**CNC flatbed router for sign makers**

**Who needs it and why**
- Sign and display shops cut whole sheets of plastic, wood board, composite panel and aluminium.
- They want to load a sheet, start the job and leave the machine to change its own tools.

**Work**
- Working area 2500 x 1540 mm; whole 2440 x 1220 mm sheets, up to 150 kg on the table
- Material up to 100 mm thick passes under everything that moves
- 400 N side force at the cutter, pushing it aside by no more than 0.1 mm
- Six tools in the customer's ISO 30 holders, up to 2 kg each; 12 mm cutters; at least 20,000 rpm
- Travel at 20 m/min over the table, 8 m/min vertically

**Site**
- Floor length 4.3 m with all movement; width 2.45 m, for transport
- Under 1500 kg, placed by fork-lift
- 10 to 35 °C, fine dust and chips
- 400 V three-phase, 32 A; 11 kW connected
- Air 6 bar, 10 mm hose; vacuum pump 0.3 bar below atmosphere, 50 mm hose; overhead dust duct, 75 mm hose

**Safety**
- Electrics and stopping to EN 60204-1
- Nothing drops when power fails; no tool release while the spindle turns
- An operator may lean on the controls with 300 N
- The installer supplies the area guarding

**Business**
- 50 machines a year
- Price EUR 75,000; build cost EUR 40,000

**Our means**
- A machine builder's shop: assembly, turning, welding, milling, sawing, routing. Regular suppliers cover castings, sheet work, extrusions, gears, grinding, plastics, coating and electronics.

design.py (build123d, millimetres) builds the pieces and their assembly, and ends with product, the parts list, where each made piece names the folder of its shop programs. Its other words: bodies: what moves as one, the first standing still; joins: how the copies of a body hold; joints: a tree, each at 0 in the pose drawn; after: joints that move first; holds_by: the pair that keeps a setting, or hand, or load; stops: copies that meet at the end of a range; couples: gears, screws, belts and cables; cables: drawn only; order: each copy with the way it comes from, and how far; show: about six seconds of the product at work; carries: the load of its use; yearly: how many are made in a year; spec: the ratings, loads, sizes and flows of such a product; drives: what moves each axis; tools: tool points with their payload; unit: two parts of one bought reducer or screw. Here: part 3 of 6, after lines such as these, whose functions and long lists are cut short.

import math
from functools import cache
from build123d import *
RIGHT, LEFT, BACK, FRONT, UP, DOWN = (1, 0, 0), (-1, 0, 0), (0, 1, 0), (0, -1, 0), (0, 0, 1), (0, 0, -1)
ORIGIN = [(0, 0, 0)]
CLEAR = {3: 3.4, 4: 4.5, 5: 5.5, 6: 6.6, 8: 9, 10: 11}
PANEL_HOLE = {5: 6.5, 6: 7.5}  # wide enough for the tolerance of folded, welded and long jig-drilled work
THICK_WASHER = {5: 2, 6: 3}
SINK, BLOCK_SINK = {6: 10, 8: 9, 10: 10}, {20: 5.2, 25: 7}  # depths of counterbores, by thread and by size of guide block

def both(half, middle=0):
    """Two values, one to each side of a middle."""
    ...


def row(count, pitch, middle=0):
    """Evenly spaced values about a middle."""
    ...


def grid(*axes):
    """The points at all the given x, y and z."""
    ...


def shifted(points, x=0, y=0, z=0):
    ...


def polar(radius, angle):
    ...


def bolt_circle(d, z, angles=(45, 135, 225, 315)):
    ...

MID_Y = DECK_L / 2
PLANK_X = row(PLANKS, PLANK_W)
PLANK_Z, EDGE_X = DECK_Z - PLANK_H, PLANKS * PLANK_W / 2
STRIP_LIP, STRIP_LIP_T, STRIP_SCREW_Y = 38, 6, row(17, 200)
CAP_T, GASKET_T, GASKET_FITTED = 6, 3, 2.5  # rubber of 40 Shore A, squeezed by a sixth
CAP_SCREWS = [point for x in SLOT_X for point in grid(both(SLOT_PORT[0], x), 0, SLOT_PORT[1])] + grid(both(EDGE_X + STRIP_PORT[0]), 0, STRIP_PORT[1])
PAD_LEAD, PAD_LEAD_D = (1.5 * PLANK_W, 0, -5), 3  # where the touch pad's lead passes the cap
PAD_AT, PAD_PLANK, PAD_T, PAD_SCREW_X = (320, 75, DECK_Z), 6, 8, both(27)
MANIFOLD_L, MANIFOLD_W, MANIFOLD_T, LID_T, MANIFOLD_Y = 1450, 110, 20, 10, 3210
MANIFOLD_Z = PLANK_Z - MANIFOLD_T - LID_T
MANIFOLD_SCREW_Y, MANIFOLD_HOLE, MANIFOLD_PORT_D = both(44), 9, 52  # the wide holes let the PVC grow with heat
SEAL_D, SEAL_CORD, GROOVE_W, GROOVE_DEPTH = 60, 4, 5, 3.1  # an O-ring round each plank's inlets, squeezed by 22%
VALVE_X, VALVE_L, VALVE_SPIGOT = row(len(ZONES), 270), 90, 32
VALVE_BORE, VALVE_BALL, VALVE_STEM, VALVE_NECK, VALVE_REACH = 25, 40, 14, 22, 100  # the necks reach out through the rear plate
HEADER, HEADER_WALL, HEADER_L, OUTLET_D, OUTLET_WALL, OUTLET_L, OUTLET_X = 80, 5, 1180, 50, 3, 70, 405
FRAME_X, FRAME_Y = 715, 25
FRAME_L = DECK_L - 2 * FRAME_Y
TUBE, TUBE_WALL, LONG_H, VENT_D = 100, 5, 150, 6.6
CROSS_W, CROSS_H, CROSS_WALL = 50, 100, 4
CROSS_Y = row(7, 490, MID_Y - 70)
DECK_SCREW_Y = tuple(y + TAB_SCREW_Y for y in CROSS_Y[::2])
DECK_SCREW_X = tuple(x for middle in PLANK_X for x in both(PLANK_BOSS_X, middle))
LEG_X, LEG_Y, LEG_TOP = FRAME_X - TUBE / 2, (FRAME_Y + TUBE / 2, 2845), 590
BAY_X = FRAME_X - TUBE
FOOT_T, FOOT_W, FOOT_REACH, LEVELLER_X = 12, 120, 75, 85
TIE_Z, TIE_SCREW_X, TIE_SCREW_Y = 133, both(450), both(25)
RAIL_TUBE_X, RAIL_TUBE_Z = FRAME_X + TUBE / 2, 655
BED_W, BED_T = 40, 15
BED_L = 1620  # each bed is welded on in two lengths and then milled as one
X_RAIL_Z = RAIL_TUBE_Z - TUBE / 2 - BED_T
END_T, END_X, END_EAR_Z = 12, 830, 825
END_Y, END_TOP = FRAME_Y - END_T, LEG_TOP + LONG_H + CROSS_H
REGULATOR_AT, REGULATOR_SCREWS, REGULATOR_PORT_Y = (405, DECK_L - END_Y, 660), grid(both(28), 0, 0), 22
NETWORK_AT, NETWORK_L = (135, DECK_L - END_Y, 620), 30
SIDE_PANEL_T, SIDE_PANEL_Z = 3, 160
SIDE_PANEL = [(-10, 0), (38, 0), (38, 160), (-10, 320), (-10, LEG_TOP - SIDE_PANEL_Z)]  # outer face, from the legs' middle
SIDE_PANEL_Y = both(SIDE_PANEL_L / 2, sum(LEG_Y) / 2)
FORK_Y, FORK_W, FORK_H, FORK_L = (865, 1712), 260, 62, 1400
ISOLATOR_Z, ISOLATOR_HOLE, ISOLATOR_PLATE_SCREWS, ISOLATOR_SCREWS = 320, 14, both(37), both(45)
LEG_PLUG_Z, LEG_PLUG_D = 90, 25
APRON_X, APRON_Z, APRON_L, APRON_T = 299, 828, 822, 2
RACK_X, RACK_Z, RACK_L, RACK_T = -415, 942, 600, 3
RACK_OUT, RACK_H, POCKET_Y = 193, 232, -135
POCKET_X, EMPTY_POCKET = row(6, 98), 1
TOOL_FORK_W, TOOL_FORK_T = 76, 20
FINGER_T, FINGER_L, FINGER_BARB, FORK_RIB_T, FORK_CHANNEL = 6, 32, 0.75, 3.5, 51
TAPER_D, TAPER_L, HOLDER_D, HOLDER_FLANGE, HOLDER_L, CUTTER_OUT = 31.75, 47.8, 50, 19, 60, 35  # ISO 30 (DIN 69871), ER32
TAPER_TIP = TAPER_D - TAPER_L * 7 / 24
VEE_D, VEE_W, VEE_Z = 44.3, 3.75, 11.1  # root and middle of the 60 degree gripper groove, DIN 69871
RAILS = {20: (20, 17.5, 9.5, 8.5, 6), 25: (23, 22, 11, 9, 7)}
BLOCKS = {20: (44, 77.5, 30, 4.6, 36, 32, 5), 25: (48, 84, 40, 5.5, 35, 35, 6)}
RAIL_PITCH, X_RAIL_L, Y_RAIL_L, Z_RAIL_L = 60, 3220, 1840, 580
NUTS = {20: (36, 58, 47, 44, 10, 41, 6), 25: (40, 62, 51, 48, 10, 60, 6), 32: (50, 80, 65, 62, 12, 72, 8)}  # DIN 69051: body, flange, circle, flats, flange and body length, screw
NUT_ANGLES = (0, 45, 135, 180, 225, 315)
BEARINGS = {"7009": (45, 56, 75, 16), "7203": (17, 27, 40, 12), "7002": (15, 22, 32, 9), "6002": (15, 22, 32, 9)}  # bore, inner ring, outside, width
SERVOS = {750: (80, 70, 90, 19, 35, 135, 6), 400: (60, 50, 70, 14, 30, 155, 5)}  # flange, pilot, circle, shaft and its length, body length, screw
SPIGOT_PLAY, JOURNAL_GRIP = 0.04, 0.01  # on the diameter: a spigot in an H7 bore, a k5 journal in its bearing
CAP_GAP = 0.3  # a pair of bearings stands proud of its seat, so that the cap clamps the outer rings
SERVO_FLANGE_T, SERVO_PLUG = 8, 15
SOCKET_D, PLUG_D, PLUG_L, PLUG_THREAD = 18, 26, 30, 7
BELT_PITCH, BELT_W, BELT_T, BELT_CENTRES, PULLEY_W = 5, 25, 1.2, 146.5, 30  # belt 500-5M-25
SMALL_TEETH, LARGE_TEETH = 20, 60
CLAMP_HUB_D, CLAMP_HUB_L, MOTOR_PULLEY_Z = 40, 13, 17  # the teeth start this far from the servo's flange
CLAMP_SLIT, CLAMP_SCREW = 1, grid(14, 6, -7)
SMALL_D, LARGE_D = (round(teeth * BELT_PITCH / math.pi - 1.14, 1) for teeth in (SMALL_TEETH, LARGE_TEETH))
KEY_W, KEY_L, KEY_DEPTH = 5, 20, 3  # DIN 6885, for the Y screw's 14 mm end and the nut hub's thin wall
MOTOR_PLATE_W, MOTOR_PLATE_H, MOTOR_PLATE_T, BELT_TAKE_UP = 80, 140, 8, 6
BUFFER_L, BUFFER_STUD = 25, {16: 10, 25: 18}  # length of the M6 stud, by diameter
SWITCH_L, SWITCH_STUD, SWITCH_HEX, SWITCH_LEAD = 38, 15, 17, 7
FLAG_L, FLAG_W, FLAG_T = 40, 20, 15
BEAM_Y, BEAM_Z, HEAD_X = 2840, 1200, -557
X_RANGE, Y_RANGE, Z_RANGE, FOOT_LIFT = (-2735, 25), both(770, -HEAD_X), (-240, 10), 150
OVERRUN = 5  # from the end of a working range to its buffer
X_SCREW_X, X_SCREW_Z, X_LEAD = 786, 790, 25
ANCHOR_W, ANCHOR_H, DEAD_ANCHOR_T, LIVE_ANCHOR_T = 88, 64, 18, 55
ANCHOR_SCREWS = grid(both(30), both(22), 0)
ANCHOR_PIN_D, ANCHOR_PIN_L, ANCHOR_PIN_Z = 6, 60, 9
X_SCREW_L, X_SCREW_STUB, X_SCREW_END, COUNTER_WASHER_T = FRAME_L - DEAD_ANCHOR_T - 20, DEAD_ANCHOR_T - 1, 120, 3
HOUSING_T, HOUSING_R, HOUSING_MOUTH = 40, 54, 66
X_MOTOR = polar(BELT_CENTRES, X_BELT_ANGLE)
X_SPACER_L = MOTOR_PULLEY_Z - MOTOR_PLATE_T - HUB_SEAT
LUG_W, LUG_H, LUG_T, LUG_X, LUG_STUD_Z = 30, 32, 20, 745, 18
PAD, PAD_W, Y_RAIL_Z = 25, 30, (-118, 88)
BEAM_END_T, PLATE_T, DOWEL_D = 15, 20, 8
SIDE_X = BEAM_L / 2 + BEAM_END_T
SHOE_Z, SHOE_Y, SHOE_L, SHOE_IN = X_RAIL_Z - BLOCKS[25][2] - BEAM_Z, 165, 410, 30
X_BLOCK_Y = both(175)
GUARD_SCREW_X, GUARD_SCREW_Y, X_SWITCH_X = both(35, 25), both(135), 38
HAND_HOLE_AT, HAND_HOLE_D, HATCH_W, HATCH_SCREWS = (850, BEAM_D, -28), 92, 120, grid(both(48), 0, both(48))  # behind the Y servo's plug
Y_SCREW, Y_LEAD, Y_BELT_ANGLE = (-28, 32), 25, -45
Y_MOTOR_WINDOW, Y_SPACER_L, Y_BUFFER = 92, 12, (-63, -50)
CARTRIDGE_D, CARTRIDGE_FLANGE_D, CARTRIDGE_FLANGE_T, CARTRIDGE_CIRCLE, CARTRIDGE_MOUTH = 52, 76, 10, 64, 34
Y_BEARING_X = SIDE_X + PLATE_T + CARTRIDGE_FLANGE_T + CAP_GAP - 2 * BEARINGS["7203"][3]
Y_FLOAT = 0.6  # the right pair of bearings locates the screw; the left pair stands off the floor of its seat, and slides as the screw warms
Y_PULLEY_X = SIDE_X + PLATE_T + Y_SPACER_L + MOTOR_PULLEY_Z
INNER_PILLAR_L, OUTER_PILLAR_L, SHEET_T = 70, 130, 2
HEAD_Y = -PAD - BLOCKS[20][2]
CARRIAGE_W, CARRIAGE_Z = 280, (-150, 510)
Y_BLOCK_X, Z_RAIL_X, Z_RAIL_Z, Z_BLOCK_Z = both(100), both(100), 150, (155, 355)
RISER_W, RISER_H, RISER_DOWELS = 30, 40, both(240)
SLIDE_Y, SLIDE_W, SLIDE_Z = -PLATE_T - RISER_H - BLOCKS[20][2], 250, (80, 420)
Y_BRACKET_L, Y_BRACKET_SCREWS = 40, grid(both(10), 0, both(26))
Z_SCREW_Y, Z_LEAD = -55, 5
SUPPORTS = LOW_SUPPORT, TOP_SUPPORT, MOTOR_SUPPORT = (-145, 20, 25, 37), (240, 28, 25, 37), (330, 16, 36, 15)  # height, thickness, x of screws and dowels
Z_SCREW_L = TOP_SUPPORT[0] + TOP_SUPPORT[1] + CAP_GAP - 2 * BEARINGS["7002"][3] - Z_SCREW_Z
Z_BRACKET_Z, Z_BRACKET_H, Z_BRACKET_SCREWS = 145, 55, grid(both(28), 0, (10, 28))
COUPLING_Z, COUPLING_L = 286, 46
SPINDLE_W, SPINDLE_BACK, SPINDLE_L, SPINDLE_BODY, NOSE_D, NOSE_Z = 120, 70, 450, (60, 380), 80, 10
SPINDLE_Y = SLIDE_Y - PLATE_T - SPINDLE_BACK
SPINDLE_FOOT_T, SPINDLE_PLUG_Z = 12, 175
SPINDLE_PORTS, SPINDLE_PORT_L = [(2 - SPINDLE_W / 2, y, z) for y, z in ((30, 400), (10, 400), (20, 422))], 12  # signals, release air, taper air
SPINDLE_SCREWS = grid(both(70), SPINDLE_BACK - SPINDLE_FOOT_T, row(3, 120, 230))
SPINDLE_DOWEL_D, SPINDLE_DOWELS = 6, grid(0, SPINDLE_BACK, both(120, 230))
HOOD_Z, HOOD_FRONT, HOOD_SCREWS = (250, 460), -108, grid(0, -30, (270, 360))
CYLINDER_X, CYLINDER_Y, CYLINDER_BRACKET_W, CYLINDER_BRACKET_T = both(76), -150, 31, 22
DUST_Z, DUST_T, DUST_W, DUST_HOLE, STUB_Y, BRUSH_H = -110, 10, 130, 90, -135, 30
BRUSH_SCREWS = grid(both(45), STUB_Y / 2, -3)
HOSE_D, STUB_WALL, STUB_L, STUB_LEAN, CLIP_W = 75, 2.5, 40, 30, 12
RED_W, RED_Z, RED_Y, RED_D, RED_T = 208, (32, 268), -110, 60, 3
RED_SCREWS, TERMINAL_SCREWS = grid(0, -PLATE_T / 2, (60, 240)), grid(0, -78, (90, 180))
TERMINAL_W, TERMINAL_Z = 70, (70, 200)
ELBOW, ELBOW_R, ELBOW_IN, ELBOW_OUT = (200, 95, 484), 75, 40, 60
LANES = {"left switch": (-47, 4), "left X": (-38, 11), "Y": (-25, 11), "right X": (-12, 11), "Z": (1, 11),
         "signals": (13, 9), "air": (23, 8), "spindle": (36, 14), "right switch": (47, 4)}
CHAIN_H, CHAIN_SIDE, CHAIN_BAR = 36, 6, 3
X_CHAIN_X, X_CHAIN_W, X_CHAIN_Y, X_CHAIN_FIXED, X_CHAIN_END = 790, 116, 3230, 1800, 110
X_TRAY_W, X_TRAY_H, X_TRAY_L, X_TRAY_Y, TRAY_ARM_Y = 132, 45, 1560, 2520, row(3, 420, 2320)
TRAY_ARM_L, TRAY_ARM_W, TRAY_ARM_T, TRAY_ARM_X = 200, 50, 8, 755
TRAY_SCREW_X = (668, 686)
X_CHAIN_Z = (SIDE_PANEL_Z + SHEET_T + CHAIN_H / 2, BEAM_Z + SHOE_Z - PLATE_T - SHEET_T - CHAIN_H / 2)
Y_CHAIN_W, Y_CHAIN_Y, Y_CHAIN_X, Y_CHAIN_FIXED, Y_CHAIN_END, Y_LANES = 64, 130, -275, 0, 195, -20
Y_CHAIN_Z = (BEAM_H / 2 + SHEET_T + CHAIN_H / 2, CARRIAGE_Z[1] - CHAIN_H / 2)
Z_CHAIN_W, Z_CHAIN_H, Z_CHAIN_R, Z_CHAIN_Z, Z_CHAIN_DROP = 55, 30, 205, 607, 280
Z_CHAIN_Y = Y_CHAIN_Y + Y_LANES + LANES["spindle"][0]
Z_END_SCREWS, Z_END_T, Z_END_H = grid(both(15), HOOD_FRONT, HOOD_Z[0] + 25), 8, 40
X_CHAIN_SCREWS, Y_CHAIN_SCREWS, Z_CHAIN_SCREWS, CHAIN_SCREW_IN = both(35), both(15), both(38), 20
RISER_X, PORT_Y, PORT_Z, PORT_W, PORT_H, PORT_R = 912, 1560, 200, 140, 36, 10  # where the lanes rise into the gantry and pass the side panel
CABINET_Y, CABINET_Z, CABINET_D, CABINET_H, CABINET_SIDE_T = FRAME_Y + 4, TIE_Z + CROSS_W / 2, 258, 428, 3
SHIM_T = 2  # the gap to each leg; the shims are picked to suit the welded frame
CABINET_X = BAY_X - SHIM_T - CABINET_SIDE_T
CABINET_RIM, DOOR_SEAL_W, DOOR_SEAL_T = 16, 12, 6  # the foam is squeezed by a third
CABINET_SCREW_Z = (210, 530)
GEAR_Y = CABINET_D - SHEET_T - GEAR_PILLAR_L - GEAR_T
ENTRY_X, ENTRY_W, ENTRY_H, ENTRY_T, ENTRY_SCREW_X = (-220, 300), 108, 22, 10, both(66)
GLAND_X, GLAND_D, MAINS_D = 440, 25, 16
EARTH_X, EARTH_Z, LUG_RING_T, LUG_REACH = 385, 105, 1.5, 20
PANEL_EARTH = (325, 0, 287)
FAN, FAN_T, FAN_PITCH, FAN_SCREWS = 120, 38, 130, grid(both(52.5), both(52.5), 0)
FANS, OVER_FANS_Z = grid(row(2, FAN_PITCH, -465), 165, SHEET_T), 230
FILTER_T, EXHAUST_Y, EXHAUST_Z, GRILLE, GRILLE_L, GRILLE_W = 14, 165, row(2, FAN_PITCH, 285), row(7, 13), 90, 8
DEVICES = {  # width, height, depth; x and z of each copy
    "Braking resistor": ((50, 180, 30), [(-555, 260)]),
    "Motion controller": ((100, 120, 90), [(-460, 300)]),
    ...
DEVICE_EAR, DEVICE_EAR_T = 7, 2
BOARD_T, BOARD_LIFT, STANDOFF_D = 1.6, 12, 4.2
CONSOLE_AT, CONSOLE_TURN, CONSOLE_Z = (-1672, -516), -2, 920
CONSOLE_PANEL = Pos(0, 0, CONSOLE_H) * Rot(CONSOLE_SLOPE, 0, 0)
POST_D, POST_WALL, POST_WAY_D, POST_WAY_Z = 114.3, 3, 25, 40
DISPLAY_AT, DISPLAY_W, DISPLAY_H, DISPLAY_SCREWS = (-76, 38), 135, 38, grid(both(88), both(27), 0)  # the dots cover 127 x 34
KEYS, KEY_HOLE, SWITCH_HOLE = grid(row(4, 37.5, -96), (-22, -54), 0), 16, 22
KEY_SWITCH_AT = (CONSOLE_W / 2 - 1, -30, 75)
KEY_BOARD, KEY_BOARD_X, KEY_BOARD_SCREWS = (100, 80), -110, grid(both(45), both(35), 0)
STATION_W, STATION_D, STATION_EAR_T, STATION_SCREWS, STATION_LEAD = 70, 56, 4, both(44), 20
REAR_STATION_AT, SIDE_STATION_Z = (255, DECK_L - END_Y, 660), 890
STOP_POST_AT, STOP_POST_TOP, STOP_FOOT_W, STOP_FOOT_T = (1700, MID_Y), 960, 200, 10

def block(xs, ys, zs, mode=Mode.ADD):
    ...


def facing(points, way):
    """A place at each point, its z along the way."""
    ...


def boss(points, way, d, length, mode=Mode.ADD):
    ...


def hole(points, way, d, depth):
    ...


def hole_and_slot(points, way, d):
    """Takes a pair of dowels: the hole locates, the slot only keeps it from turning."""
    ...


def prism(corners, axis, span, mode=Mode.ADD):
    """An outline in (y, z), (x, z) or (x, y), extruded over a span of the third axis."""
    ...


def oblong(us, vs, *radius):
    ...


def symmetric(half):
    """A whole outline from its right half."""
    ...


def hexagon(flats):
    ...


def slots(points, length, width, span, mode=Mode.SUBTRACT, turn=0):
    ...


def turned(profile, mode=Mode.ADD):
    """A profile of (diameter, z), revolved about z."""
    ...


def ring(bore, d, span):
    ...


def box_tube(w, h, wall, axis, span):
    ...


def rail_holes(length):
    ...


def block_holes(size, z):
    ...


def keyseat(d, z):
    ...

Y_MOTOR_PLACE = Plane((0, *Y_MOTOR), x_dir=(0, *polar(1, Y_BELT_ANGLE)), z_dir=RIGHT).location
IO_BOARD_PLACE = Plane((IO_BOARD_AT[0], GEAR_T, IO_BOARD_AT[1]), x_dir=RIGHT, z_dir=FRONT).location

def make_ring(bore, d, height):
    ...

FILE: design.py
def make_y_ball_screw():
    with BuildPart() as piece:
        boss(grid(0, 0, Y_BEARING_X), DOWN, 25, 2 * Y_BEARING_X + Y_FLOAT)  # the ball track is left plain
        boss(grid(0, 0, Y_BEARING_X + 23), DOWN, 17 + JOURNAL_GRIP, 2 * (Y_BEARING_X + 23) + Y_FLOAT)
        boss(grid(0, 0, -Y_PULLEY_X), UP, 17, 2 * Y_PULLEY_X)
        boss(grid(0, 0, Y_PULLEY_X), UP, 14, PULLEY_W - 1)
        hole(grid(0, 0, Y_PULLEY_X + PULLEY_W - 1), DOWN, 5, 14)
        keyseat(14, Y_PULLEY_X + PULLEY_W / 2)
    return piece.part


def make_z_ball_screw():
    with BuildPart() as piece:
        boss(ORIGIN, UP, 20, Z_SCREW_L)  # the ball track is left plain
        boss(grid(0, 0, -12), UP, 15 + JOURNAL_GRIP, Z_SCREW_L + 28)
        boss(ORIGIN, UP, 15, Z_SCREW_L + 32)
        boss(ORIGIN, UP, 12, Z_SCREW_L + 52)
    return piece.part


def make_inner_ring(name):
    bore, race, _, w = BEARINGS[name]
    return make_ring(bore, race, w)


def make_outer_ring(name):
    _, race, d, w = BEARINGS[name]
    return make_ring(race + 0.1, d, w)


def make_servo(watts):
    """The case, with its encoder cap; the socket faces +x."""
    with BuildPart() as piece:
        flange, pilot, circle, shaft, _, length, m = SERVOS[watts]
        half, waist = flange / 2, flange / 5
        prism(oblong(both(half), both(half), 4), "z", (-SERVO_FLANGE_T, 0))
        prism(symmetric([(waist - 3, -half), (half, 3 - waist), (half, waist - 3), (waist - 3, half)]), "z", (35 - length, -SERVO_FLANGE_T))
        boss(ORIGIN, DOWN, 0.7 * flange, length)
        boss(grid(0, 0, SERVO_PLUG - length), RIGHT, SOCKET_D, half)
        boss(ORIGIN, UP, pilot - SPIGOT_PLAY, 3)
        hole(bolt_circle(circle, 0), DOWN, CLEAR[m], SERVO_FLANGE_T)
        hole(grid(0, 0, 3), DOWN, shaft + 0.1, 95)
        hole(grid(0, 0, -20), DOWN, half + 1, 52)
    return piece.part


def make_servo_plug():
    with BuildPart() as piece:
        turned([(SOCKET_D, -PLUG_THREAD), (PLUG_D, -PLUG_THREAD), (PLUG_D, 12), (20, 14), (20, PLUG_L), (0, PLUG_L), (0, 0), (SOCKET_D, 0)])
    return piece.part


def make_rotor(watts):
    with BuildPart() as piece:
        flange, _, _, shaft, out, _, _ = SERVOS[watts]
        boss(grid(0, 0, out), DOWN, shaft, out + 90)
        boss(grid(0, 0, -20.1), DOWN, flange / 2, 51.8)
    return piece.part


def toothed(teeth, d):
    boss(ORIGIN, UP, d, PULLEY_W)
    hole(bolt_circle(d - 1, 0, [360 * (k + 0.5) / teeth for k in range(teeth)]), UP, 3.1, PULLEY_W)


def make_pulley(bore, hub=0):
    with BuildPart() as piece:
        toothed(LARGE_TEETH, LARGE_D)
        if hub:
            boss(grid(0, 0, PULLEY_W), UP, bore + 9, hub)
        hole(ORIGIN, UP, bore, PULLEY_W + hub)
        block((0, bore / 2 + 0.45 * KEY_W), both(KEY_W / 2), (0, PULLEY_W + hub), Mode.SUBTRACT)
    return piece.part


def make_motor_pulley():
    """Too small for a keyway: an M5 screw draws its slit hub shut on the plain shaft."""
    with BuildPart() as piece:
        r = CLAMP_HUB_D / 2
        toothed(SMALL_TEETH, SMALL_D)
        boss(grid(0, 0, (0, PULLEY_W - 1.5)), UP, 36, 1.5)
        boss(ORIGIN, DOWN, CLAMP_HUB_D, CLAMP_HUB_L)
        hole(grid(0, 0, -CLAMP_HUB_L), UP, SERVOS[750][3], CLAMP_HUB_L + PULLEY_W)
        block((0, r), both(CLAMP_SLIT / 2), (-CLAMP_HUB_L, 0), Mode.SUBTRACT)
        block((0, r), both(r), (-CLAMP_SLIT, 0), Mode.SUBTRACT)
        hole(CLAMP_SCREW, FRONT, 5, CLAMP_HUB_D)
        hole(CLAMP_SCREW, FRONT, CLEAR[5], CLAMP_SCREW[0][1])
        hole(CLAMP_SCREW, BACK, 9, r)
    return piece.part


def make_belt():
    """Round the large pulley at the origin and the small one along x; its teeth are left off."""
    with BuildPart() as piece:
        angle = math.degrees(math.acos((LARGE_D - SMALL_D) / 2 / BELT_CENTRES))
        span = both(BELT_W / 2, PULLEY_W / 2)
        for t, mode in ((BELT_T, Mode.ADD), (0, Mode.SUBTRACT)):
            (x0, y0), (x1, y1) = polar(LARGE_D / 2 + t, angle), polar(SMALL_D / 2 + t, angle)
            with BuildSketch(Plane.XY.offset(span[0])):
                with BuildLine():
                    ThreePointArc((x0, y0), (-LARGE_D / 2 - t, 0), (x0, -y0))
                    ThreePointArc((BELT_CENTRES + x1, -y1), (BELT_CENTRES + SMALL_D / 2 + t, 0), (BELT_CENTRES + x1, y1))
                    Line((x0, -y0), (BELT_CENTRES + x1, -y1))
                    Line((BELT_CENTRES + x1, y1), (x0, y0))
                make_face()
            extrude(amount=BELT_W, dir=UP, mode=mode)
    return piece.part


def make_z_coupling():
    with BuildPart() as piece:
        hub, top = 16, COUPLING_L
        turned([(12, 0), (40, 0), (40, hub), (34, hub), (34, top - hub), (40, top - hub), (40, top), (14, top), (14, hub), (12, hub)])
    return piece.part


def make_buffer(d):
    with BuildPart() as piece:
        turned([(0, -BUFFER_STUD[d]), (6, -BUFFER_STUD[d]), (6, 0), (d, 0), (d, BUFFER_L, 3), (0, BUFFER_L)])
    return piece.part


def make_home_switch():
    with BuildPart() as piece:
        boss(grid(0, 0, -SWITCH_STUD), UP, 12, SWITCH_STUD + SWITCH_L)
        prism(hexagon(SWITCH_HEX), "z", (0, 2 * SWITCH_LEAD))
    return piece.part


def make_spindle():
    """From the nose: labyrinth nose, ribbed stator case with its foot and plug, release cylinder and fan."""
    with BuildPart() as piece:
        half = SPINDLE_W / 2
        turned([(0, 2), (NOSE_D - 10, 2), (NOSE_D, 7), (NOSE_D, 42), (108, 46), (108, SPINDLE_BODY[0]), (0, SPINDLE_BODY[0])])
        prism(symmetric([(half - 10, -half), (half, 10 - half), (half, SPINDLE_BACK)]), "z", SPINDLE_BODY)
        block(both(80), (SPINDLE_BACK - SPINDLE_FOOT_T, SPINDLE_BACK), (80, SPINDLE_BODY[1]))
        prism(oblong(both(half - 2), both(half - 2), 14), "z", (SPINDLE_BODY[1], SPINDLE_L))
        with Locations(grid(both(half), row(5, 12, 15), sum(SPINDLE_BODY) / 2) + grid((-42, -32, 32, 42), -half, sum(SPINDLE_BODY) / 2)):
            Box(5, 5, 290, mode=Mode.SUBTRACT)
        block(both(22), (-half - 44, -half), (SPINDLE_PLUG_Z - 45, SPINDLE_PLUG_Z))
        boss(grid(0, Z_CHAIN_Y - 2 * Z_CHAIN_R - SPINDLE_Y, SPINDLE_PLUG_Z), UP, 26, 20)
        hole(grid(0, Z_CHAIN_Y - 2 * Z_CHAIN_R - SPINDLE_Y, SPINDLE_PLUG_Z), UP, LANES["spindle"][1] + 0.4, 20)
        boss(SPINDLE_PORTS, LEFT, 14, SPINDLE_PORT_L)
        hole(SPINDLE_SCREWS, BACK, CLEAR[8], SPINDLE_FOOT_T)
        hole_and_slot(SPINDLE_DOWELS, FRONT, SPINDLE_DOWEL_D)
        hole(shifted(HOOD_SCREWS, -half), RIGHT, 5, 12)
        hole(shifted(HOOD_SCREWS, half), LEFT, 5, 12)
        turned([(0, 0), (50.1, 0), (50.1, 129.9), (61, 129.9), (61, 270.1), (30.1, 270.1), (30.1, 362), (0, 362)], Mode.SUBTRACT)
    return piece.part


def make_spindle_shaft():
    with BuildPart() as piece:
        turned([(TAPER_D, 0), (50, 0), (50, 130), (60, 130), (60, 270), (30, 270), (30, 360), (0, 360), (0, TAPER_L + 26), (13, TAPER_L + 26), (13, TAPER_L + 5), (TAPER_TIP, TAPER_L + 5), (TAPER_TIP, TAPER_L)])
    return piece.part


def make_tool_holder():
    """From the gauge line: pull stud and taper above, grooved flange, neck and collet nut below."""
    with BuildPart() as piece:
        d, top = HOLDER_D, TAPER_L
        root, rim = both(VEE_W / 2, -VEE_Z), both(VEE_W / 2 + (d - VEE_D) / 2 * math.tan(math.radians(30)), -VEE_Z)
        turned([(0, top + 24), (9, top + 24), (13, top + 22), (13, top + 18), (9, top + 16), (9, top + 4), (17, top + 4), (17, top), (TAPER_TIP, top), (TAPER_D, 0), (TAPER_D, -3),
                (d, -3), (d, rim[1]), (VEE_D, root[1]), (VEE_D, root[0]), (d, rim[0]), (d, -HOLDER_FLANGE),
                (40, -HOLDER_FLANGE), (40, -38), (d, -38), (d, 5 - HOLDER_L), (42, -HOLDER_L), (6, -HOLDER_L), (6, -30), (0, -30)])
    return piece.part


def make_cutter():
    with BuildPart() as piece:
        boss(grid(0, 0, -HOLDER_L - CUTTER_OUT), UP, 6, 60)
        hole(grid(both(2.6), 0, -HOLDER_L - CUTTER_OUT), UP, 3.4, 22)
    return piece.part


def make_cylinder():
    with BuildPart() as piece:
        turned([(10.1, -22), (22, -22), (22, 0), (30, 0), (30, 24), (27, 24), (27, 190), (30, 190), (30, 215), (0, 215),
                (0, 45 + FOOT_LIFT), (25, 45 + FOOT_LIFT), (25, 20), (10.1, 20)])
    return piece.part


def make_cylinder_rod():
    with BuildPart() as piece:
        end = DUST_Z - SLIDE_Z[0]
        turned([(0, end), (10, end), (10, 20), (24.9, 20), (24.9, 45), (0, 45)])
        prism(hexagon(17), "z", (end + DUST_T, end + DUST_T + 6))
    return piece.part


def make_dust_brush():
    with BuildPart() as piece:
        slots(grid(0, STUB_Y / 2, 0), 112 - STUB_Y, 112, (-BRUSH_H, 0), Mode.ADD, 90)
        slots(grid(0, STUB_Y / 2, 0), 102 - STUB_Y, 102, (-BRUSH_H, 0), turn=90)
        boss(BRUSH_SCREWS, UP, 18, -BRUSH_SCREWS[0][2])
        hole(BRUSH_SCREWS, UP, 5.5, BRUSH_H)
    return piece.part


def make_dust_elbow():
    with BuildPart() as piece:
        with BuildLine(Plane.YZ):
            FilletPolyline((0, 0), (ELBOW_IN + ELBOW_R, 0), (ELBOW_IN + ELBOW_R, ELBOW_R + ELBOW_OUT), radius=ELBOW_R)
        with BuildSketch(Plane.XZ):
            Circle(HOSE_D / 2)
            Circle(HOSE_D / 2 - 1.5, mode=Mode.SUBTRACT)
        sweep()
    return piece.part


def make_hose_clip():
    with BuildPart() as piece:
        ring(HOSE_D, HOSE_D + 4, (-CLIP_W, 0))  # the band and the hose's end under it are one ring
        boss(grid(HOSE_D / 2 + 5, -11, -CLIP_W / 2), BACK, 9, 22)
    return piece.part


def make_valve_terminal():
    with BuildPart() as piece:
        block((-TERMINAL_W, 0), (RED_Y + 22, RED_Y + RED_D), TERMINAL_Z)
        with Locations(grid(row(3, 21, -TERMINAL_W / 2), RED_Y + 14, sum(TERMINAL_Z) / 2)):
            Box(18, 16, 100)
        hole(TERMINAL_SCREWS, LEFT, 5, 12)
    return piece.part


@cache
def chain(radius, lower, upper, w, h):
    """A cable chain along x: a lower run, a half turn toward -x about the origin, an upper run. Its z lies across it."""
    with BuildLine(mode=Mode.PRIVATE):
        runs = Line((lower, -radius), (0, -radius)), ThreePointArc((0, -radius), (-radius, 0), (0, radius)), Line((0, radius), (upper, radius))
    outer, inner, bars = [], [], []
    for run in runs:
        count = max(round(run.length / (1.5 * h)), 1)
        notch = 3 / run.length
        for k in range(count):
            for along, height in ((k / count, h / 4), (k / count + notch, h / 2), ((k + 1) / count - notch, h / 2)):
                across = Vector(UP).cross(run % along) * height
                outer.append(tuple(run @ along + across)[:2])
                inner.append(tuple(run @ along - across)[:2])
            link = Plane((run @ (k / count) + run @ ((k + 1) / count)) / 2, x_dir=run % ((k + 0.5) / count), z_dir=UP).location
            bars += [link * Pos(0, y) for y in both((h - CHAIN_BAR) / 2)]
    with BuildPart() as piece:
        for span in ((-w / 2, CHAIN_SIDE - w / 2), (w / 2 - CHAIN_SIDE, w / 2)):
            prism(outer + [(upper, radius + h / 4), (upper, radius - h / 4)] + inner[::-1], "z", span)
        with Locations(bars):
            Box(0.7 * h, CHAIN_BAR, w - 2 * CHAIN_SIDE)
    return piece.part


def chain_part(heights, lower, upper, w, screws, moving):
    """The run that lies in the tray, or the loop that travels, with its end bracket. The loop is rigid."""
    radius = (heights[1] - heights[0]) / 2
    end, side, m = (upper, 1, 6) if moving else (lower, -1, 4)
    with BuildPart() as piece:
        add(chain(radius, lower, upper, w, CHAIN_H))
        split(bisect_by=Plane((0, CHAIN_H / 2 - radius + (3 if moving else 2), 0), z_dir=(0, side, 0)))
        outer = radius + CHAIN_H / 2
        block((end - 2 * CHAIN_SCREW_IN - 12, end), both(CHAIN_H / 2, side * radius), both(w / 2 - CHAIN_SIDE), Mode.SUBTRACT)
        block((end - 2 * CHAIN_SCREW_IN, end - 6), sorted((side * outer, side * (outer - CHAIN_BAR))), both(w / 2))
        hole(grid(end - CHAIN_SCREW_IN, side * outer, screws), (0, -side, 0), CLEAR[m], CHAIN_BAR)
        add(piece.solids().sort_by(SortBy.VOLUME)[-1], mode=Mode.REPLACE)
    return piece.part


def make_x_chain(moving):
    return chain_part(X_CHAIN_Z, X_CHAIN_Y - X_CHAIN_FIXED, X_CHAIN_END, X_CHAIN_W, X_CHAIN_SCREWS, moving)


def make_y_chain(moving):
    return chain_part(Y_CHAIN_Z, Y_CHAIN_FIXED - HEAD_X - Y_CHAIN_X, Y_CHAIN_END, Y_CHAIN_W, Y_CHAIN_SCREWS, moving)


def make_z_chain():
    """A standing arch, screwed to the top plate; it flattens as the slide goes down. Here it is rigid."""
    with BuildPart() as piece:
        foot = Z_CHAIN_Z - CARRIAGE_Z[1] - PLATE_T
        add(chain(Z_CHAIN_R, foot - 2, Z_CHAIN_DROP, Z_CHAIN_W, Z_CHAIN_H))
        block((foot - CHAIN_BAR, foot), both(Z_CHAIN_H / 2 + 3, -Z_CHAIN_R), both(Z_CHAIN_SCREWS[1] + 9))
        block((foot - CHAIN_BAR, foot), both(Z_CHAIN_H / 2 - CHAIN_BAR, -Z_CHAIN_R), both(Z_CHAIN_W / 2 - CHAIN_SIDE), Mode.SUBTRACT)
        hole(grid(foot, -Z_CHAIN_R, Z_CHAIN_SCREWS), LEFT, CLEAR[6], CHAIN_BAR)
    return piece.part


def make_z_chain_end():
    """The chain's hanging run, with the end bracket that is screwed to the hood."""
    with BuildPart() as piece:
        y, top, span = Z_CHAIN_Y - 2 * Z_CHAIN_R - SPINDLE_Y, Z_CHAIN_Z - NOSE_Z - Z_RANGE[1] - OVERRUN, both(Z_END_H / 2, Z_END_SCREWS[0][2])
        half, deep = Z_CHAIN_W / 2 - CHAIN_SIDE - 0.3, Z_CHAIN_H / 2 - CHAIN_BAR - 0.3
        block(both(Z_CHAIN_W / 2), (HOOD_FRONT + SHEET_T, y + Z_CHAIN_H / 2), span)
        block(both(half), both(deep, y), (span[1], top))
        block(both(half - CHAIN_SIDE), both(deep - CHAIN_BAR, y), (span[0], top), Mode.SUBTRACT)
        with Locations(grid(0, y, row(6, 1.5 * Z_CHAIN_H, (span[1] + top) / 2))):
            Box(2 * (half - CHAIN_SIDE), Z_CHAIN_H, 0.8 * Z_CHAIN_H, mode=Mode.SUBTRACT)
        hole(Z_END_SCREWS, BACK, 5, SHEET_T + Z_END_T)
    return piece.part


def make_device(name):
    """A piece of control gear on its mounting ears, with a stepped terminal edge above and below."""
    with BuildPart() as piece:
        w, h, d = DEVICES[name][0]
        prism([(0, -h / 2), (8 - d, -h / 2), (8 - d, 12 - h / 2), (-d, 12 - h / 2), (-d, h / 2 - 12), (8 - d, h / 2 - 12), (8 - d, h / 2), (0, h / 2)], "x", both(w / 2))
        block(both(w / 2), (-DEVICE_EAR_T, 0), both(h / 2 + DEVICE_EAR + 6))
        hole(grid(0, 0, both(h / 2 + DEVICE_EAR)), FRONT, CLEAR[4], DEVICE_EAR_T)
    return piece.part


def make_isolator():
    with BuildPart() as piece:
        block(both(30), both(36), (0, 60))
        block(both(15), both(ISOLATOR_SCREWS[1] + 6), (0, DEVICE_EAR_T))
        hole(grid(0, ISOLATOR_SCREWS, 0), UP, CLEAR[4], DEVICE_EAR_T)
        block(both(3.1), both(3.1), (0, 20), Mode.SUBTRACT)
    return piece.part


def make_isolator_handle():
    with BuildPart() as piece:
        prism(oblong(both(38), both(45), 12), "z", (0, 6))
        turned([(0, 6), (62, 6), (56, 22), (0, 22)])
        prism(oblong(both(7), both(28), 5), "z", (22, 40))
        block(both(3), both(3), (-TUBE - SHIM_T - 18, 0))
        hole(grid(0, ISOLATOR_PLATE_SCREWS, 0), UP, CLEAR[4], 6)
    return piece.part


def make_cabinet_fan():
    with BuildPart() as piece:
        prism(oblong(both(FAN / 2), both(FAN / 2), 6), "z", (0, FAN_T))
        hole(ORIGIN, UP, FAN - 6, FAN_T)
        boss(ORIGIN, UP, 45, FAN_T)
        block(both(FAN / 2), both(3), (0, 4))
        block(both(3), both(FAN / 2), (0, 4))
        hole(FAN_SCREWS, UP, CLEAR[4], FAN_T)
    return piece.part


def make_cabinet_filter():
    """A louvred frame; the mat in it is left off."""
    with BuildPart() as piece:
        prism(oblong(both(FAN / 2), both(FAN / 2), 6), "z", (0, FILTER_T))
        for low, high in (both(GRILLE_W / 2, y) for y in GRILLE):
            prism([(low, 0), (high, 0), (low, FILTER_T), (low - GRILLE_W, FILTER_T)], "x", both(GRILLE_L / 2), Mode.SUBTRACT)
        hole(FAN_SCREWS, UP, CLEAR[4], FILTER_T)
    return piece.part


def make_panel_gasket():
    with BuildPart() as piece:
        for inset, mode in ((0, Mode.ADD), (DOOR_SEAL_W, Mode.SUBTRACT)):
            prism(oblong(both(BAY_X - inset), both(CABINET_H / 2 - 2 * SHEET_T - inset)), "y", (0, DOOR_SEAL_T), mode)
    return piece.part


def make_network_socket():
    with BuildPart() as piece:
        turned([(0, -NETWORK_L), (SWITCH_HOLE, -NETWORK_L), (SWITCH_HOLE, 0), (30, 0), (30, 8, 1), (0, 8)])
        block(both(6), both(4), (-6, 8), Mode.SUBTRACT)
    return piece.part


def make_leg_plug():
    with BuildPart() as piece:
        d = LEG_PLUG_D + 0.06  # its ribs are left plain
        turned([(0, 0), (d - 4, 0), (d - 4, -8), (d, -8), (d, 0), (d + 7, 0), (d + 7, 2, 1.5), (0, 2)])
    return piece.part


def make_cable_entry():
    with BuildPart() as piece:
        prism(oblong(both(ENTRY_SCREW_X[1] + 8), both(ENTRY_H / 2 + 9), 5), "y", (0, ENTRY_T))
        prism(oblong(both(ENTRY_W / 2), both(ENTRY_H / 2), 3), "y", (0, ENTRY_T), Mode.SUBTRACT)
        hole(grid(ENTRY_SCREW_X, 0, 0), BACK, CLEAR[4], ENTRY_T)
    return piece.part


def make_mains_gland():
    with BuildPart() as piece:
        turned([(0, -10), (GLAND_D, -10), (GLAND_D, 0), (28, 0), (28, 28, 5), (0, 28)])
        prism(hexagon(30), "z", (0, 6))
        hole(grid(0, 0, -10), UP, MAINS_D, 38)
    return piece.part


def make_post_grommet():
    with BuildPart() as piece:
        d = POST_WAY_D
        turned([(d - 3, -7), (d + 2, -7), (d + 2, -5), (d, -5), (d, 0), (d + 6, 0), (d + 6, 2, 1), (d - 3, 2)])
    return piece.part


def make_port_grommet():
    with BuildPart() as piece:
        t = SIDE_PANEL_T
        for lip, span, mode in ((4, (0, 2), Mode.ADD), (0, (-t, 0), Mode.ADD), (1, (-t - 2, -t), Mode.ADD), (-2, (-t - 2, 2), Mode.SUBTRACT)):
            prism(oblong(both(PORT_W / 2 + lip), both(PORT_H / 2 + lip), PORT_R + lip), "z", span, mode)
    return piece.part


def make_lead_grommet():
    with BuildPart() as piece:
        ring(PAD_LEAD_D + 0.2, PANEL_HOLE[6] + 0.4, (-CAP_T, 0))
        ring(PAD_LEAD_D + 0.2, PANEL_HOLE[6] + 3, (0, 1))
    return piece.part


def make_earth_lug():
    with BuildPart() as piece:
        ring(5.3, 13, (0, LUG_RING_T))
        block((5, LUG_REACH), both(3), (0, LUG_RING_T))
        block((10, LUG_REACH), both(3), (0, 6))
    return piece.part


def make_tube_plug():
    with BuildPart() as piece:
        prism(oblong(both(CROSS_W / 2), both(CROSS_H / 2), 2 * CROSS_WALL), "z", (0, 3))
        box_tube(CROSS_W - 2 * CROSS_WALL + 0.06, CROSS_H - 2 * CROSS_WALL + 0.06, 2, "z", (-14, 0))  # its ribs are left plain
    return piece.part


def valve_ball(play, mode):
    with Locations((0, 0, -VALVE_L / 2)):
        Sphere((VALVE_BALL + play) / 2, mode=mode)
    boss(grid(0, 0, -VALVE_L / 2), BACK, VALVE_STEM + play, VALVE_REACH, mode)


def make_zone_valve():
    with BuildPart() as piece:
        d, low = VALVE_SPIGOT, -VALVE_L
        turned([(VALVE_BORE, 11), (d, 11), (d, 0), (42, 0), (42, -10), (62, -10), (62, -28), (52, -28),
                (52, low + 28), (62, low + 28), (62, low + 10), (42, low + 10), (42, low), (d, low), (d, low - 8), (VALVE_BORE, low - 8)])
        boss(grid(0, VALVE_BALL / 2, low / 2), BACK, VALVE_NECK, VALVE_REACH - VALVE_BALL / 2)
        valve_ball(0.1, Mode.SUBTRACT)
    return piece.part


def make_zone_valve_handle():
    """With its stem and ball; it stands along the bore when the zone is open."""
    with BuildPart() as piece:
        valve_ball(0, Mode.ADD)
        hole(ORIGIN, DOWN, VALVE_BORE, VALVE_L)
        prism(oblong(both(9), both(36, -VALVE_L / 2), 6), "y", (VALVE_REACH, VALVE_REACH + 12))
    return piece.part


def make_air_regulator():
    """On its wall bracket: knob above, filter bowl below, gauge in front."""
    with BuildPart() as piece:
        block(both(35), (0, 2), both(15))
        block(both(20), both(20, REGULATOR_PORT_Y), both(20))
        boss(grid(0, REGULATOR_PORT_Y, 20), UP, 30, 35)
        boss(grid(0, REGULATOR_PORT_Y, -20), DOWN, 34, 60)
        boss(grid(0, REGULATOR_PORT_Y + 20, 0), BACK, 38, 18)
        hole(REGULATOR_SCREWS, BACK, CLEAR[5], 2)
    return piece.part


def make_tool_length_pad():
    with BuildPart() as piece:
        prism(oblong(both(35), both(25), 5), "z", (0, PAD_T))
        boss(grid(0, 0, PAD_T), UP, 30, 2)
        hole(grid(PAD_SCREW_X, 0, 0), UP, CLEAR[4], PAD_T)
        hole(grid(PAD_SCREW_X, 0, PAD_T / 2), UP, 8, PAD_T)
    return piece.part


def make_display():
    with BuildPart() as piece:
        block(both(90), both(32.5), (-BOARD_LIFT - BOARD_T, -BOARD_LIFT))
        block(both(80), both(26), (-BOARD_LIFT, -SHEET_T - 0.5))
        hole(shifted(DISPLAY_SCREWS, z=-BOARD_LIFT), DOWN, 3.2, BOARD_T)
    return piece.part


def operator(m, depth, head):
    """A panel switch: a threaded barrel under the panel's face, and its head above."""
    turned([(0, -depth), (m - 2, -depth), (m - 2, -14), (m, -14), (m, 0), *head])


def make_key_button():
    with BuildPart() as piece:
        operator(KEY_HOLE, 28, [(20, 0), (18, 2), (13, 2), (13, 6, 2), (0, 6)])
    return piece.part


def make_push_button():
    with BuildPart() as piece:
        operator(SWITCH_HOLE, 42, [(30, 0), (30, 11, 1), (24, 11), (24, 13, 1), (0, 13)])
    return piece.part


def make_stop_button():
    with BuildPart() as piece:
        operator(SWITCH_HOLE, 48, [(29, 0), (29, 20), (36, 22), (36, 38, 5), (0, 40)])
    return piece.part


def make_joystick():
    with BuildPart() as piece:
        operator(SWITCH_HOLE, 45, [(44, 0), (44, 6), (36, 10), (40, 14), (28, 19), (32, 23), (20, 28), (23, 32), (13, 37), (24, 48, 8), (22, 60, 7), (0, 61)])
    return piece.part


def make_key_switch():
    with BuildPart() as piece:
        operator(KEY_HOLE, 24, [(20, 0), (18, 5), (0, 5)])
        prism(oblong(both(10), (5, 22), 4), "y", both(1.5))
    return piece.part


def make_stop_station():
    """A surface box for one panel switch; its lead enters from below."""
    with BuildPart() as piece:
        prism(oblong(both(STATION_W / 2), both(STATION_W / 2), 6), "z", (0, STATION_D))
        block(both(9), both(STATION_SCREWS[1] + 9), (0, STATION_EAR_T))
        hole(grid(0, STATION_SCREWS, 0), UP, CLEAR[4], STATION_EAR_T)
        hole(grid(0, 0, STATION_D), DOWN, SWITCH_HOLE, STATION_D - 6)
    return piece.part


# ---- Where the copies stand

def at(points):
    return [Pos(point) for point in points]


def within(frames, places):
    """Each of the places in each of the frames."""
    return [frame * place for frame in frames for place in places]


def laid(point, along, normal):
    return Plane(point, x_dir=along, z_dir=normal).location


def rail_screws(rails, size, length):
    return within(rails, at(grid(rail_holes(length), 0, RAILS[size][1] - RAILS[size][3])))


def block_screws(blocks, size):
    return within(blocks, at(block_holes(size, BLOCKS[size][2] + PLATE_T - BLOCK_SINK[size])))

def nut_screws(nuts, size):
    return within(nuts, at(bolt_circle(NUTS[size][2], NUTS[size][4], NUT_ANGLES)))


def servo_screws(servos, watts):
    return within(servos, facing(bolt_circle(SERVOS[watts][2], -SERVO_FLANGE_T), DOWN))


def servo_plugs(servos, watts):
    return within(servos, facing(grid(SERVOS[watts][0] / 2, 0, SERVO_PLUG - SERVOS[watts][5]), RIGHT))


def stacked(frames, *heights):
    return within(frames, at(grid(0, 0, heights)))


def key_place(d, z):
    return laid((d / 2 - KEY_DEPTH, 0, z), UP, RIGHT)


def turned_about(y):
    """The right side as it is, and the left one turned end for end about that y."""
    return [Pos(0, y, 0) * Rot(0, 0, turn) for turn in (0, 180)]


SIDES = (1, -1)
ENDS = within(turned_about(MID_Y), [Pos(0, -MID_Y, 0)])
RACK, APRON = [Pos(RACK_X, END_Y, RACK_Z)], [Pos(APRON_X, END_Y, APRON_Z)]
POCKETS = within(RACK, at(grid(POCKET_X, POCKET_Y, 0)))
PARKED = stacked(POCKETS[:EMPTY_POCKET] + POCKETS[EMPTY_POCKET + 1:], TOOL_FORK_T - FORK_RIB_T / 2 + VEE_Z)
MANIFOLD = [Pos(0, MANIFOLD_Y, MANIFOLD_Z)]
VALVES = within(MANIFOLD, at(grid(VALVE_X, 0, 0)))
PLANKS_AT = at(grid(PLANK_X, MID_Y, PLANK_Z))
HEADER_AT = stacked(MANIFOLD, -VALVE_L - HEADER / 2)
X_RAILS = [laid((side * RAIL_TUBE_X, MID_Y, X_RAIL_Z), BACK, DOWN) for side in SIDES]
DEAD_ANCHORS = within(ENDS, [laid((X_SCREW_X, FRAME_Y, X_SCREW_Z), RIGHT, BACK)])
LIVE_ANCHORS = stacked(DEAD_ANCHORS, FRAME_L + END_T)
COUNTER_WASHERS = within(DEAD_ANCHORS, facing(grid(0, 0, FRAME_L), DOWN))
STOP_LUGS = [Pos(side * LUG_X, y, RAIL_TUBE_Z + TUBE / 2) * Rot(0, 0, turn) for side in SIDES
             for y, turn in ((BEAM_Y + X_RANGE[0] - OVERRUN - BUFFER_L, 180), (BEAM_Y + HOUSING_T + X_RANGE[1] + OVERRUN + BUFFER_L, 0))]
X_CHAIN = [laid((X_CHAIN_X, X_CHAIN_Y, sum(X_CHAIN_Z) / 2), FRONT, LEFT)]
CABINET = [Pos(0, CABINET_Y, CABINET_Z)]
CABINET_FIXINGS = [place for side in SIDES for place in facing(grid(side * CABINET_X, LEG_Y[0], CABINET_SCREW_Z), (-side, 0, 0))]
INTAKES = within(CABINET, [laid((x, y, 0), RIGHT, DOWN) for x, y, _ in FANS])
EXHAUSTS = within(CABINET, [laid((CABINET_X, EXHAUST_Y, z), BACK, LEFT) for z in EXHAUST_Z])
GEAR = [CABINET[0] * Pos(0, GEAR_Y, 0)]
IO_AT = within(GEAR, [IO_BOARD_PLACE])
ENTRIES = at(grid(ENTRY_X, CABINET_Y + CABINET_D, PORT_Z))
EARTHS = [GEAR[0] * laid((EARTH_X, 0, EARTH_Z), DOWN, FRONT), Pos(0, FRAME_Y) * laid(PANEL_EARTH, DOWN, BACK), laid((EARTH_X, LEG_Y[0], CABINET_Z + SHEET_T), BACK, UP)]
ISOLATOR = [laid((CABINET_X, LEG_Y[0], ISOLATOR_Z), BACK, LEFT)]
HANDLE = [laid((FRAME_X, LEG_Y[0], ISOLATOR_Z), BACK, RIGHT)]
REGULATOR, NETWORK = [Pos(REGULATOR_AT)], [laid(NETWORK_AT, RIGHT, BACK)]
CONSOLE = [Pos(*CONSOLE_AT) * Rot(0, 0, CONSOLE_TURN)]
DESK = stacked(CONSOLE, CONSOLE_Z)
FASCIA = within(DESK, [CONSOLE_PANEL])
DISPLAY = within(FASCIA, [Pos(*DISPLAY_AT)])
KEY_SWITCH = within(DESK, facing([KEY_SWITCH_AT], RIGHT))
KEY_BOARD_AT = within(DESK, [Pos(KEY_BOARD_X, 0, 0)])
STOP_POST = [Pos(*STOP_POST_AT)]
STATIONS = [laid(REAR_STATION_AT, LEFT, BACK), laid((STOP_POST_AT[0], STOP_POST_AT[1] - CROSS_W / 2, SIDE_STATION_Z), RIGHT, FRONT)]

GANTRY = [Pos(0, BEAM_Y, BEAM_Z)]
SHOES = within(GANTRY, within(turned_about(SHOE_Y), [Pos(RAIL_TUBE_X, 0, SHOE_Z)]))
X_BLOCKS = within(X_RAILS, at(shifted(grid(X_BLOCK_Y, 0, 0), BEAM_Y + SHOE_Y - MID_Y)))
HOUSINGS = [laid((side * X_SCREW_X, BEAM_Y, X_SCREW_Z), RIGHT, FRONT) for side in SIDES]
HUBS = [laid((side * X_SCREW_X, BEAM_Y, X_SCREW_Z), RIGHT, BACK) for side in SIDES]
X_SERVOS = [laid((side * (X_SCREW_X + X_MOTOR[0]), BEAM_Y - X_SPACER_L - MOTOR_PLATE_T, X_SCREW_Z + X_MOTOR[1]), (side, 0, 0), BACK) for side in SIDES]
Y_RAILS = within(GANTRY, [laid((0, -PAD, z), RIGHT, FRONT) for z in Y_RAIL_Z])
Y_AXIS = within(GANTRY, [laid((0, *Y_SCREW), UP, (side, 0, 0)) for side in SIDES])
CARTRIDGES = stacked(Y_AXIS, SIDE_X + PLATE_T)
Y_CAP = stacked(CARTRIDGES[:1], CARTRIDGE_FLANGE_T + CAP_GAP)
Y_SHOULDERS = stacked(Y_AXIS[:1], Y_BEARING_X) + stacked(Y_AXIS[1:], Y_BEARING_X + Y_FLOAT)
HATCH = within(GANTRY, [Pos(HAND_HOLE_AT)])
Y_PLATE = [GANTRY[0] * Pos(SIDE_X + PLATE_T + Y_SPACER_L, 0, 0) * Y_MOTOR_PLACE]
Y_SERVO = within(Y_PLATE, [Rot(0, 0, 90)])


def on_sides(points, x, outward=True):
    """A pattern on both gantry sides, facing out or in."""
    return within(GANTRY, [place for side in SIDES for place in facing(shifted(points, side * x), (side if outward else -side, 0, 0))])


HEAD = [GANTRY[0] * Pos(HEAD_X, HEAD_Y, 0)]
Y_BLOCKS = within(Y_RAILS, at(shifted(grid(Y_BLOCK_X, 0, 0), HEAD_X)))
Y_NUT = stacked(Y_AXIS[:1], HEAD_X + Y_BRACKET_L / 2)
Y_CHAIN = within(HEAD, [laid((Y_CHAIN_X, Y_CHAIN_Y, sum(Y_CHAIN_Z) / 2), RIGHT, FRONT)])
Z_RAILS = within(HEAD, [laid((x, -PLATE_T - RISER_H, Z_RAIL_Z), UP, FRONT) for x in Z_RAIL_X])
Z_BLOCKS = within(Z_RAILS, at(shifted(grid(Z_BLOCK_Z, 0, 0), -Z_RAIL_Z)))
Z_AXIS = within(HEAD, [Pos(0, Z_SCREW_Y, 0)])
Z_TOP = stacked(Z_AXIS, TOP_SUPPORT[0] + TOP_SUPPORT[1] + CAP_GAP)
Z_SERVO = within(Z_AXIS, [laid((0, 0, MOTOR_SUPPORT[0] + MOTOR_SUPPORT[1]), RIGHT, DOWN)])
Z_NUT = stacked(Z_AXIS, Z_BRACKET_Z + Z_BRACKET_H)
LEFT_EDGE, RIGHT_EDGE = ([place] for place in within(HEAD, at(grid(both(CARRIAGE_W / 2), 0, 0))))
NOSE = within(HEAD, [Pos(0, SPINDLE_Y, NOSE_Z)])
CYLINDERS = within(HEAD, at(grid(CYLINDER_X, CYLINDER_Y, SLIDE_Z[0])))
DUST = within(HEAD, [Pos(0, SPINDLE_Y, DUST_Z)])
STUB = within(DUST, [Pos(0, STUB_Y, DUST_T) * Rot(STUB_LEAN, 0, 0)])

ON_BASE = {
    "Long tube": within(ENDS, [Pos(LEG_X, MID_Y, LEG_TOP + LONG_H / 2)]),
    "Left leg": [Pos(-LEG_X, LEG_Y[0])],
    "Right leg": [Pos(LEG_X, LEG_Y[0])],
    "Leg plug": facing(grid(FRAME_X, LEG_Y[0], LEG_PLUG_Z), RIGHT),
    "Rear leg": [Pos(side * LEG_X, LEG_Y[1]) for side in SIDES],
    "Foot plate": [place for y in LEG_Y for place in within(turned_about(y), [Pos(LEG_X, 0)])],
    "Levelling screw": at(grid(both(LEG_X + LEVELLER_X), LEG_Y, 30)),
    "Levelling nut": at(grid(both(LEG_X + LEVELLER_X), LEG_Y, FOOT_T)),
    "Leg tie": at(grid(0, LEG_Y, TIE_Z)),
    "Rail tube": within(ENDS, [Pos(RAIL_TUBE_X, MID_Y, RAIL_TUBE_Z)]),
    "Rail bed": within(within(ENDS, X_RAILS[:1]), at(grid(both(BED_L / 2), 0, 0))),
    "Cross member": at(grid(0, CROSS_Y, END_TOP - CROSS_H / 2)),
    "Tube plug": [laid((side * FRAME_X, y, END_TOP - CROSS_H / 2), BACK, (side, 0, 0)) for y in CROSS_Y for side in SIDES],
    "Deck tab": at(grid(0, DECK_SCREW_Y, END_TOP)),
    "Deck packer": at(grid(0, CROSS_Y[1::2], END_TOP)),
    "Front plate": [ENDS[0] * Pos(0, END_Y, LEG_TOP)],
    "Rear plate": [ENDS[1] * Pos(0, END_Y, LEG_TOP)],
    "Side panel": [Pos(-LEG_X, y, SIDE_PANEL_Z) * Rot(0, 0, 180) for y in SIDE_PANEL_Y] + [Pos(LEG_X, SIDE_PANEL_Y[0], SIDE_PANEL_Z)],
    "Port panel": [Pos(LEG_X, SIDE_PANEL_Y[1], SIDE_PANEL_Z)],
    "Port grommet": [laid((LEG_X + SIDE_PANEL[1][0], PORT_Y, PORT_Z), BACK, RIGHT)],
    "Fork channel": at(grid(0, FORK_Y, SIDE_PANEL_Z)),
    "Tray arm": at(grid(TRAY_ARM_X, TRAY_ARM_Y, SIDE_PANEL_Z)),
    "X chain tray": [Pos(X_CHAIN_X, X_TRAY_Y, SIDE_PANEL_Z)],
    "Tray nut": at(grid(TRAY_SCREW_X, TRAY_ARM_Y, SIDE_PANEL_Z + SIDE_PANEL_T)),
    "Tray screw": facing(grid(TRAY_SCREW_X, TRAY_ARM_Y, SIDE_PANEL_Z - TRAY_ARM_T), DOWN),
    "Stop lug": STOP_LUGS,
    "X buffer": within(STOP_LUGS, facing(grid(0, 0, LUG_STUD_Z), FRONT)),
    "X flag": [laid((side * (RAIL_TUBE_X + X_SWITCH_X - 2), BEAM_Y + SHOE_Y + end + lead, X_RAIL_Z + BED_T), BACK, DOWN) for side in SIDES for end, lead in zip(X_RANGE, both(FLAG_L / 2))],
    "X rail": X_RAILS,
    "X rail screw": rail_screws(X_RAILS, 25, X_RAIL_L),
    "X ball screw": stacked(DEAD_ANCHORS, DEAD_ANCHOR_T),
    "Dead anchor": DEAD_ANCHORS,
    "Anchor pin": within(DEAD_ANCHORS, facing(grid(0, ANCHOR_PIN_L / 2, ANCHOR_PIN_Z), FRONT)),
    "Dead anchor screw": within(DEAD_ANCHORS, facing(shifted(ANCHOR_SCREWS, z=-END_T), DOWN)),
    "Tension anchor": LIVE_ANCHORS,
    "Tension anchor screw": within(LIVE_ANCHORS, at(shifted(ANCHOR_SCREWS, z=LIVE_ANCHOR_T - SINK[8]))),
    "Tension sleeve": stacked(LIVE_ANCHORS, LIVE_ANCHOR_T),
    "X counter washer": COUNTER_WASHERS,
    "X counter nut": stacked(COUNTER_WASHERS, COUNTER_WASHER_T),
    "X chain run": X_CHAIN,
    "X chain nut": facing(shifted(grid(X_CHAIN_SCREWS, X_CHAIN_FIXED + CHAIN_SCREW_IN, SIDE_PANEL_Z), X_CHAIN_X), DOWN),
    "X chain screw": at(shifted(grid(X_CHAIN_SCREWS, X_CHAIN_FIXED + CHAIN_SCREW_IN, SIDE_PANEL_Z + SHEET_T + CHAIN_BAR), X_CHAIN_X)),
    "Deck plank": PLANKS_AT[1:PAD_PLANK] + PLANKS_AT[PAD_PLANK + 1:-1],
    "Left plank": PLANKS_AT[:1],
    "Right plank": PLANKS_AT[-1:],
    "Pad plank": [PLANKS_AT[PAD_PLANK]],
    "Plank screw": facing(grid(DECK_SCREW_X[1:-1], DECK_SCREW_Y, END_TOP), DOWN),
    "Side strip": within(ENDS, [Pos(EDGE_X, MID_Y, PLANK_Z)]),
    "Strip screw": within(ENDS, facing(shifted(grid(DECK_SCREW_X[-1], STRIP_SCREW_Y, PLANK_Z - STRIP_LIP_T), y=MID_Y), DOWN)),
    "Deck gasket": within(ENDS, [Pos(0, CAP_T, PLANK_Z)]),
    "Deck cap": within(ENDS, [Pos(0, 0, PLANK_Z)]),
    "Deck cap screw": within(ENDS, facing(shifted(CAP_SCREWS, z=PLANK_Z), FRONT)),
    "Lead grommet": facing(shifted([PAD_LEAD], z=PLANK_Z), FRONT),
    "Manifold lid": MANIFOLD,
    "Vacuum manifold": stacked(MANIFOLD, LID_T),
    "Manifold seal": at(grid(PLANK_X, MANIFOLD_Y, PLANK_Z - GROOVE_DEPTH / 2)),
    "Manifold washer": within(MANIFOLD, facing(grid(PLANK_X, MANIFOLD_SCREW_Y, 0), DOWN)),
    "Manifold screw": within(MANIFOLD, facing(grid(PLANK_X, MANIFOLD_SCREW_Y, -THICK_WASHER[6]), DOWN)),
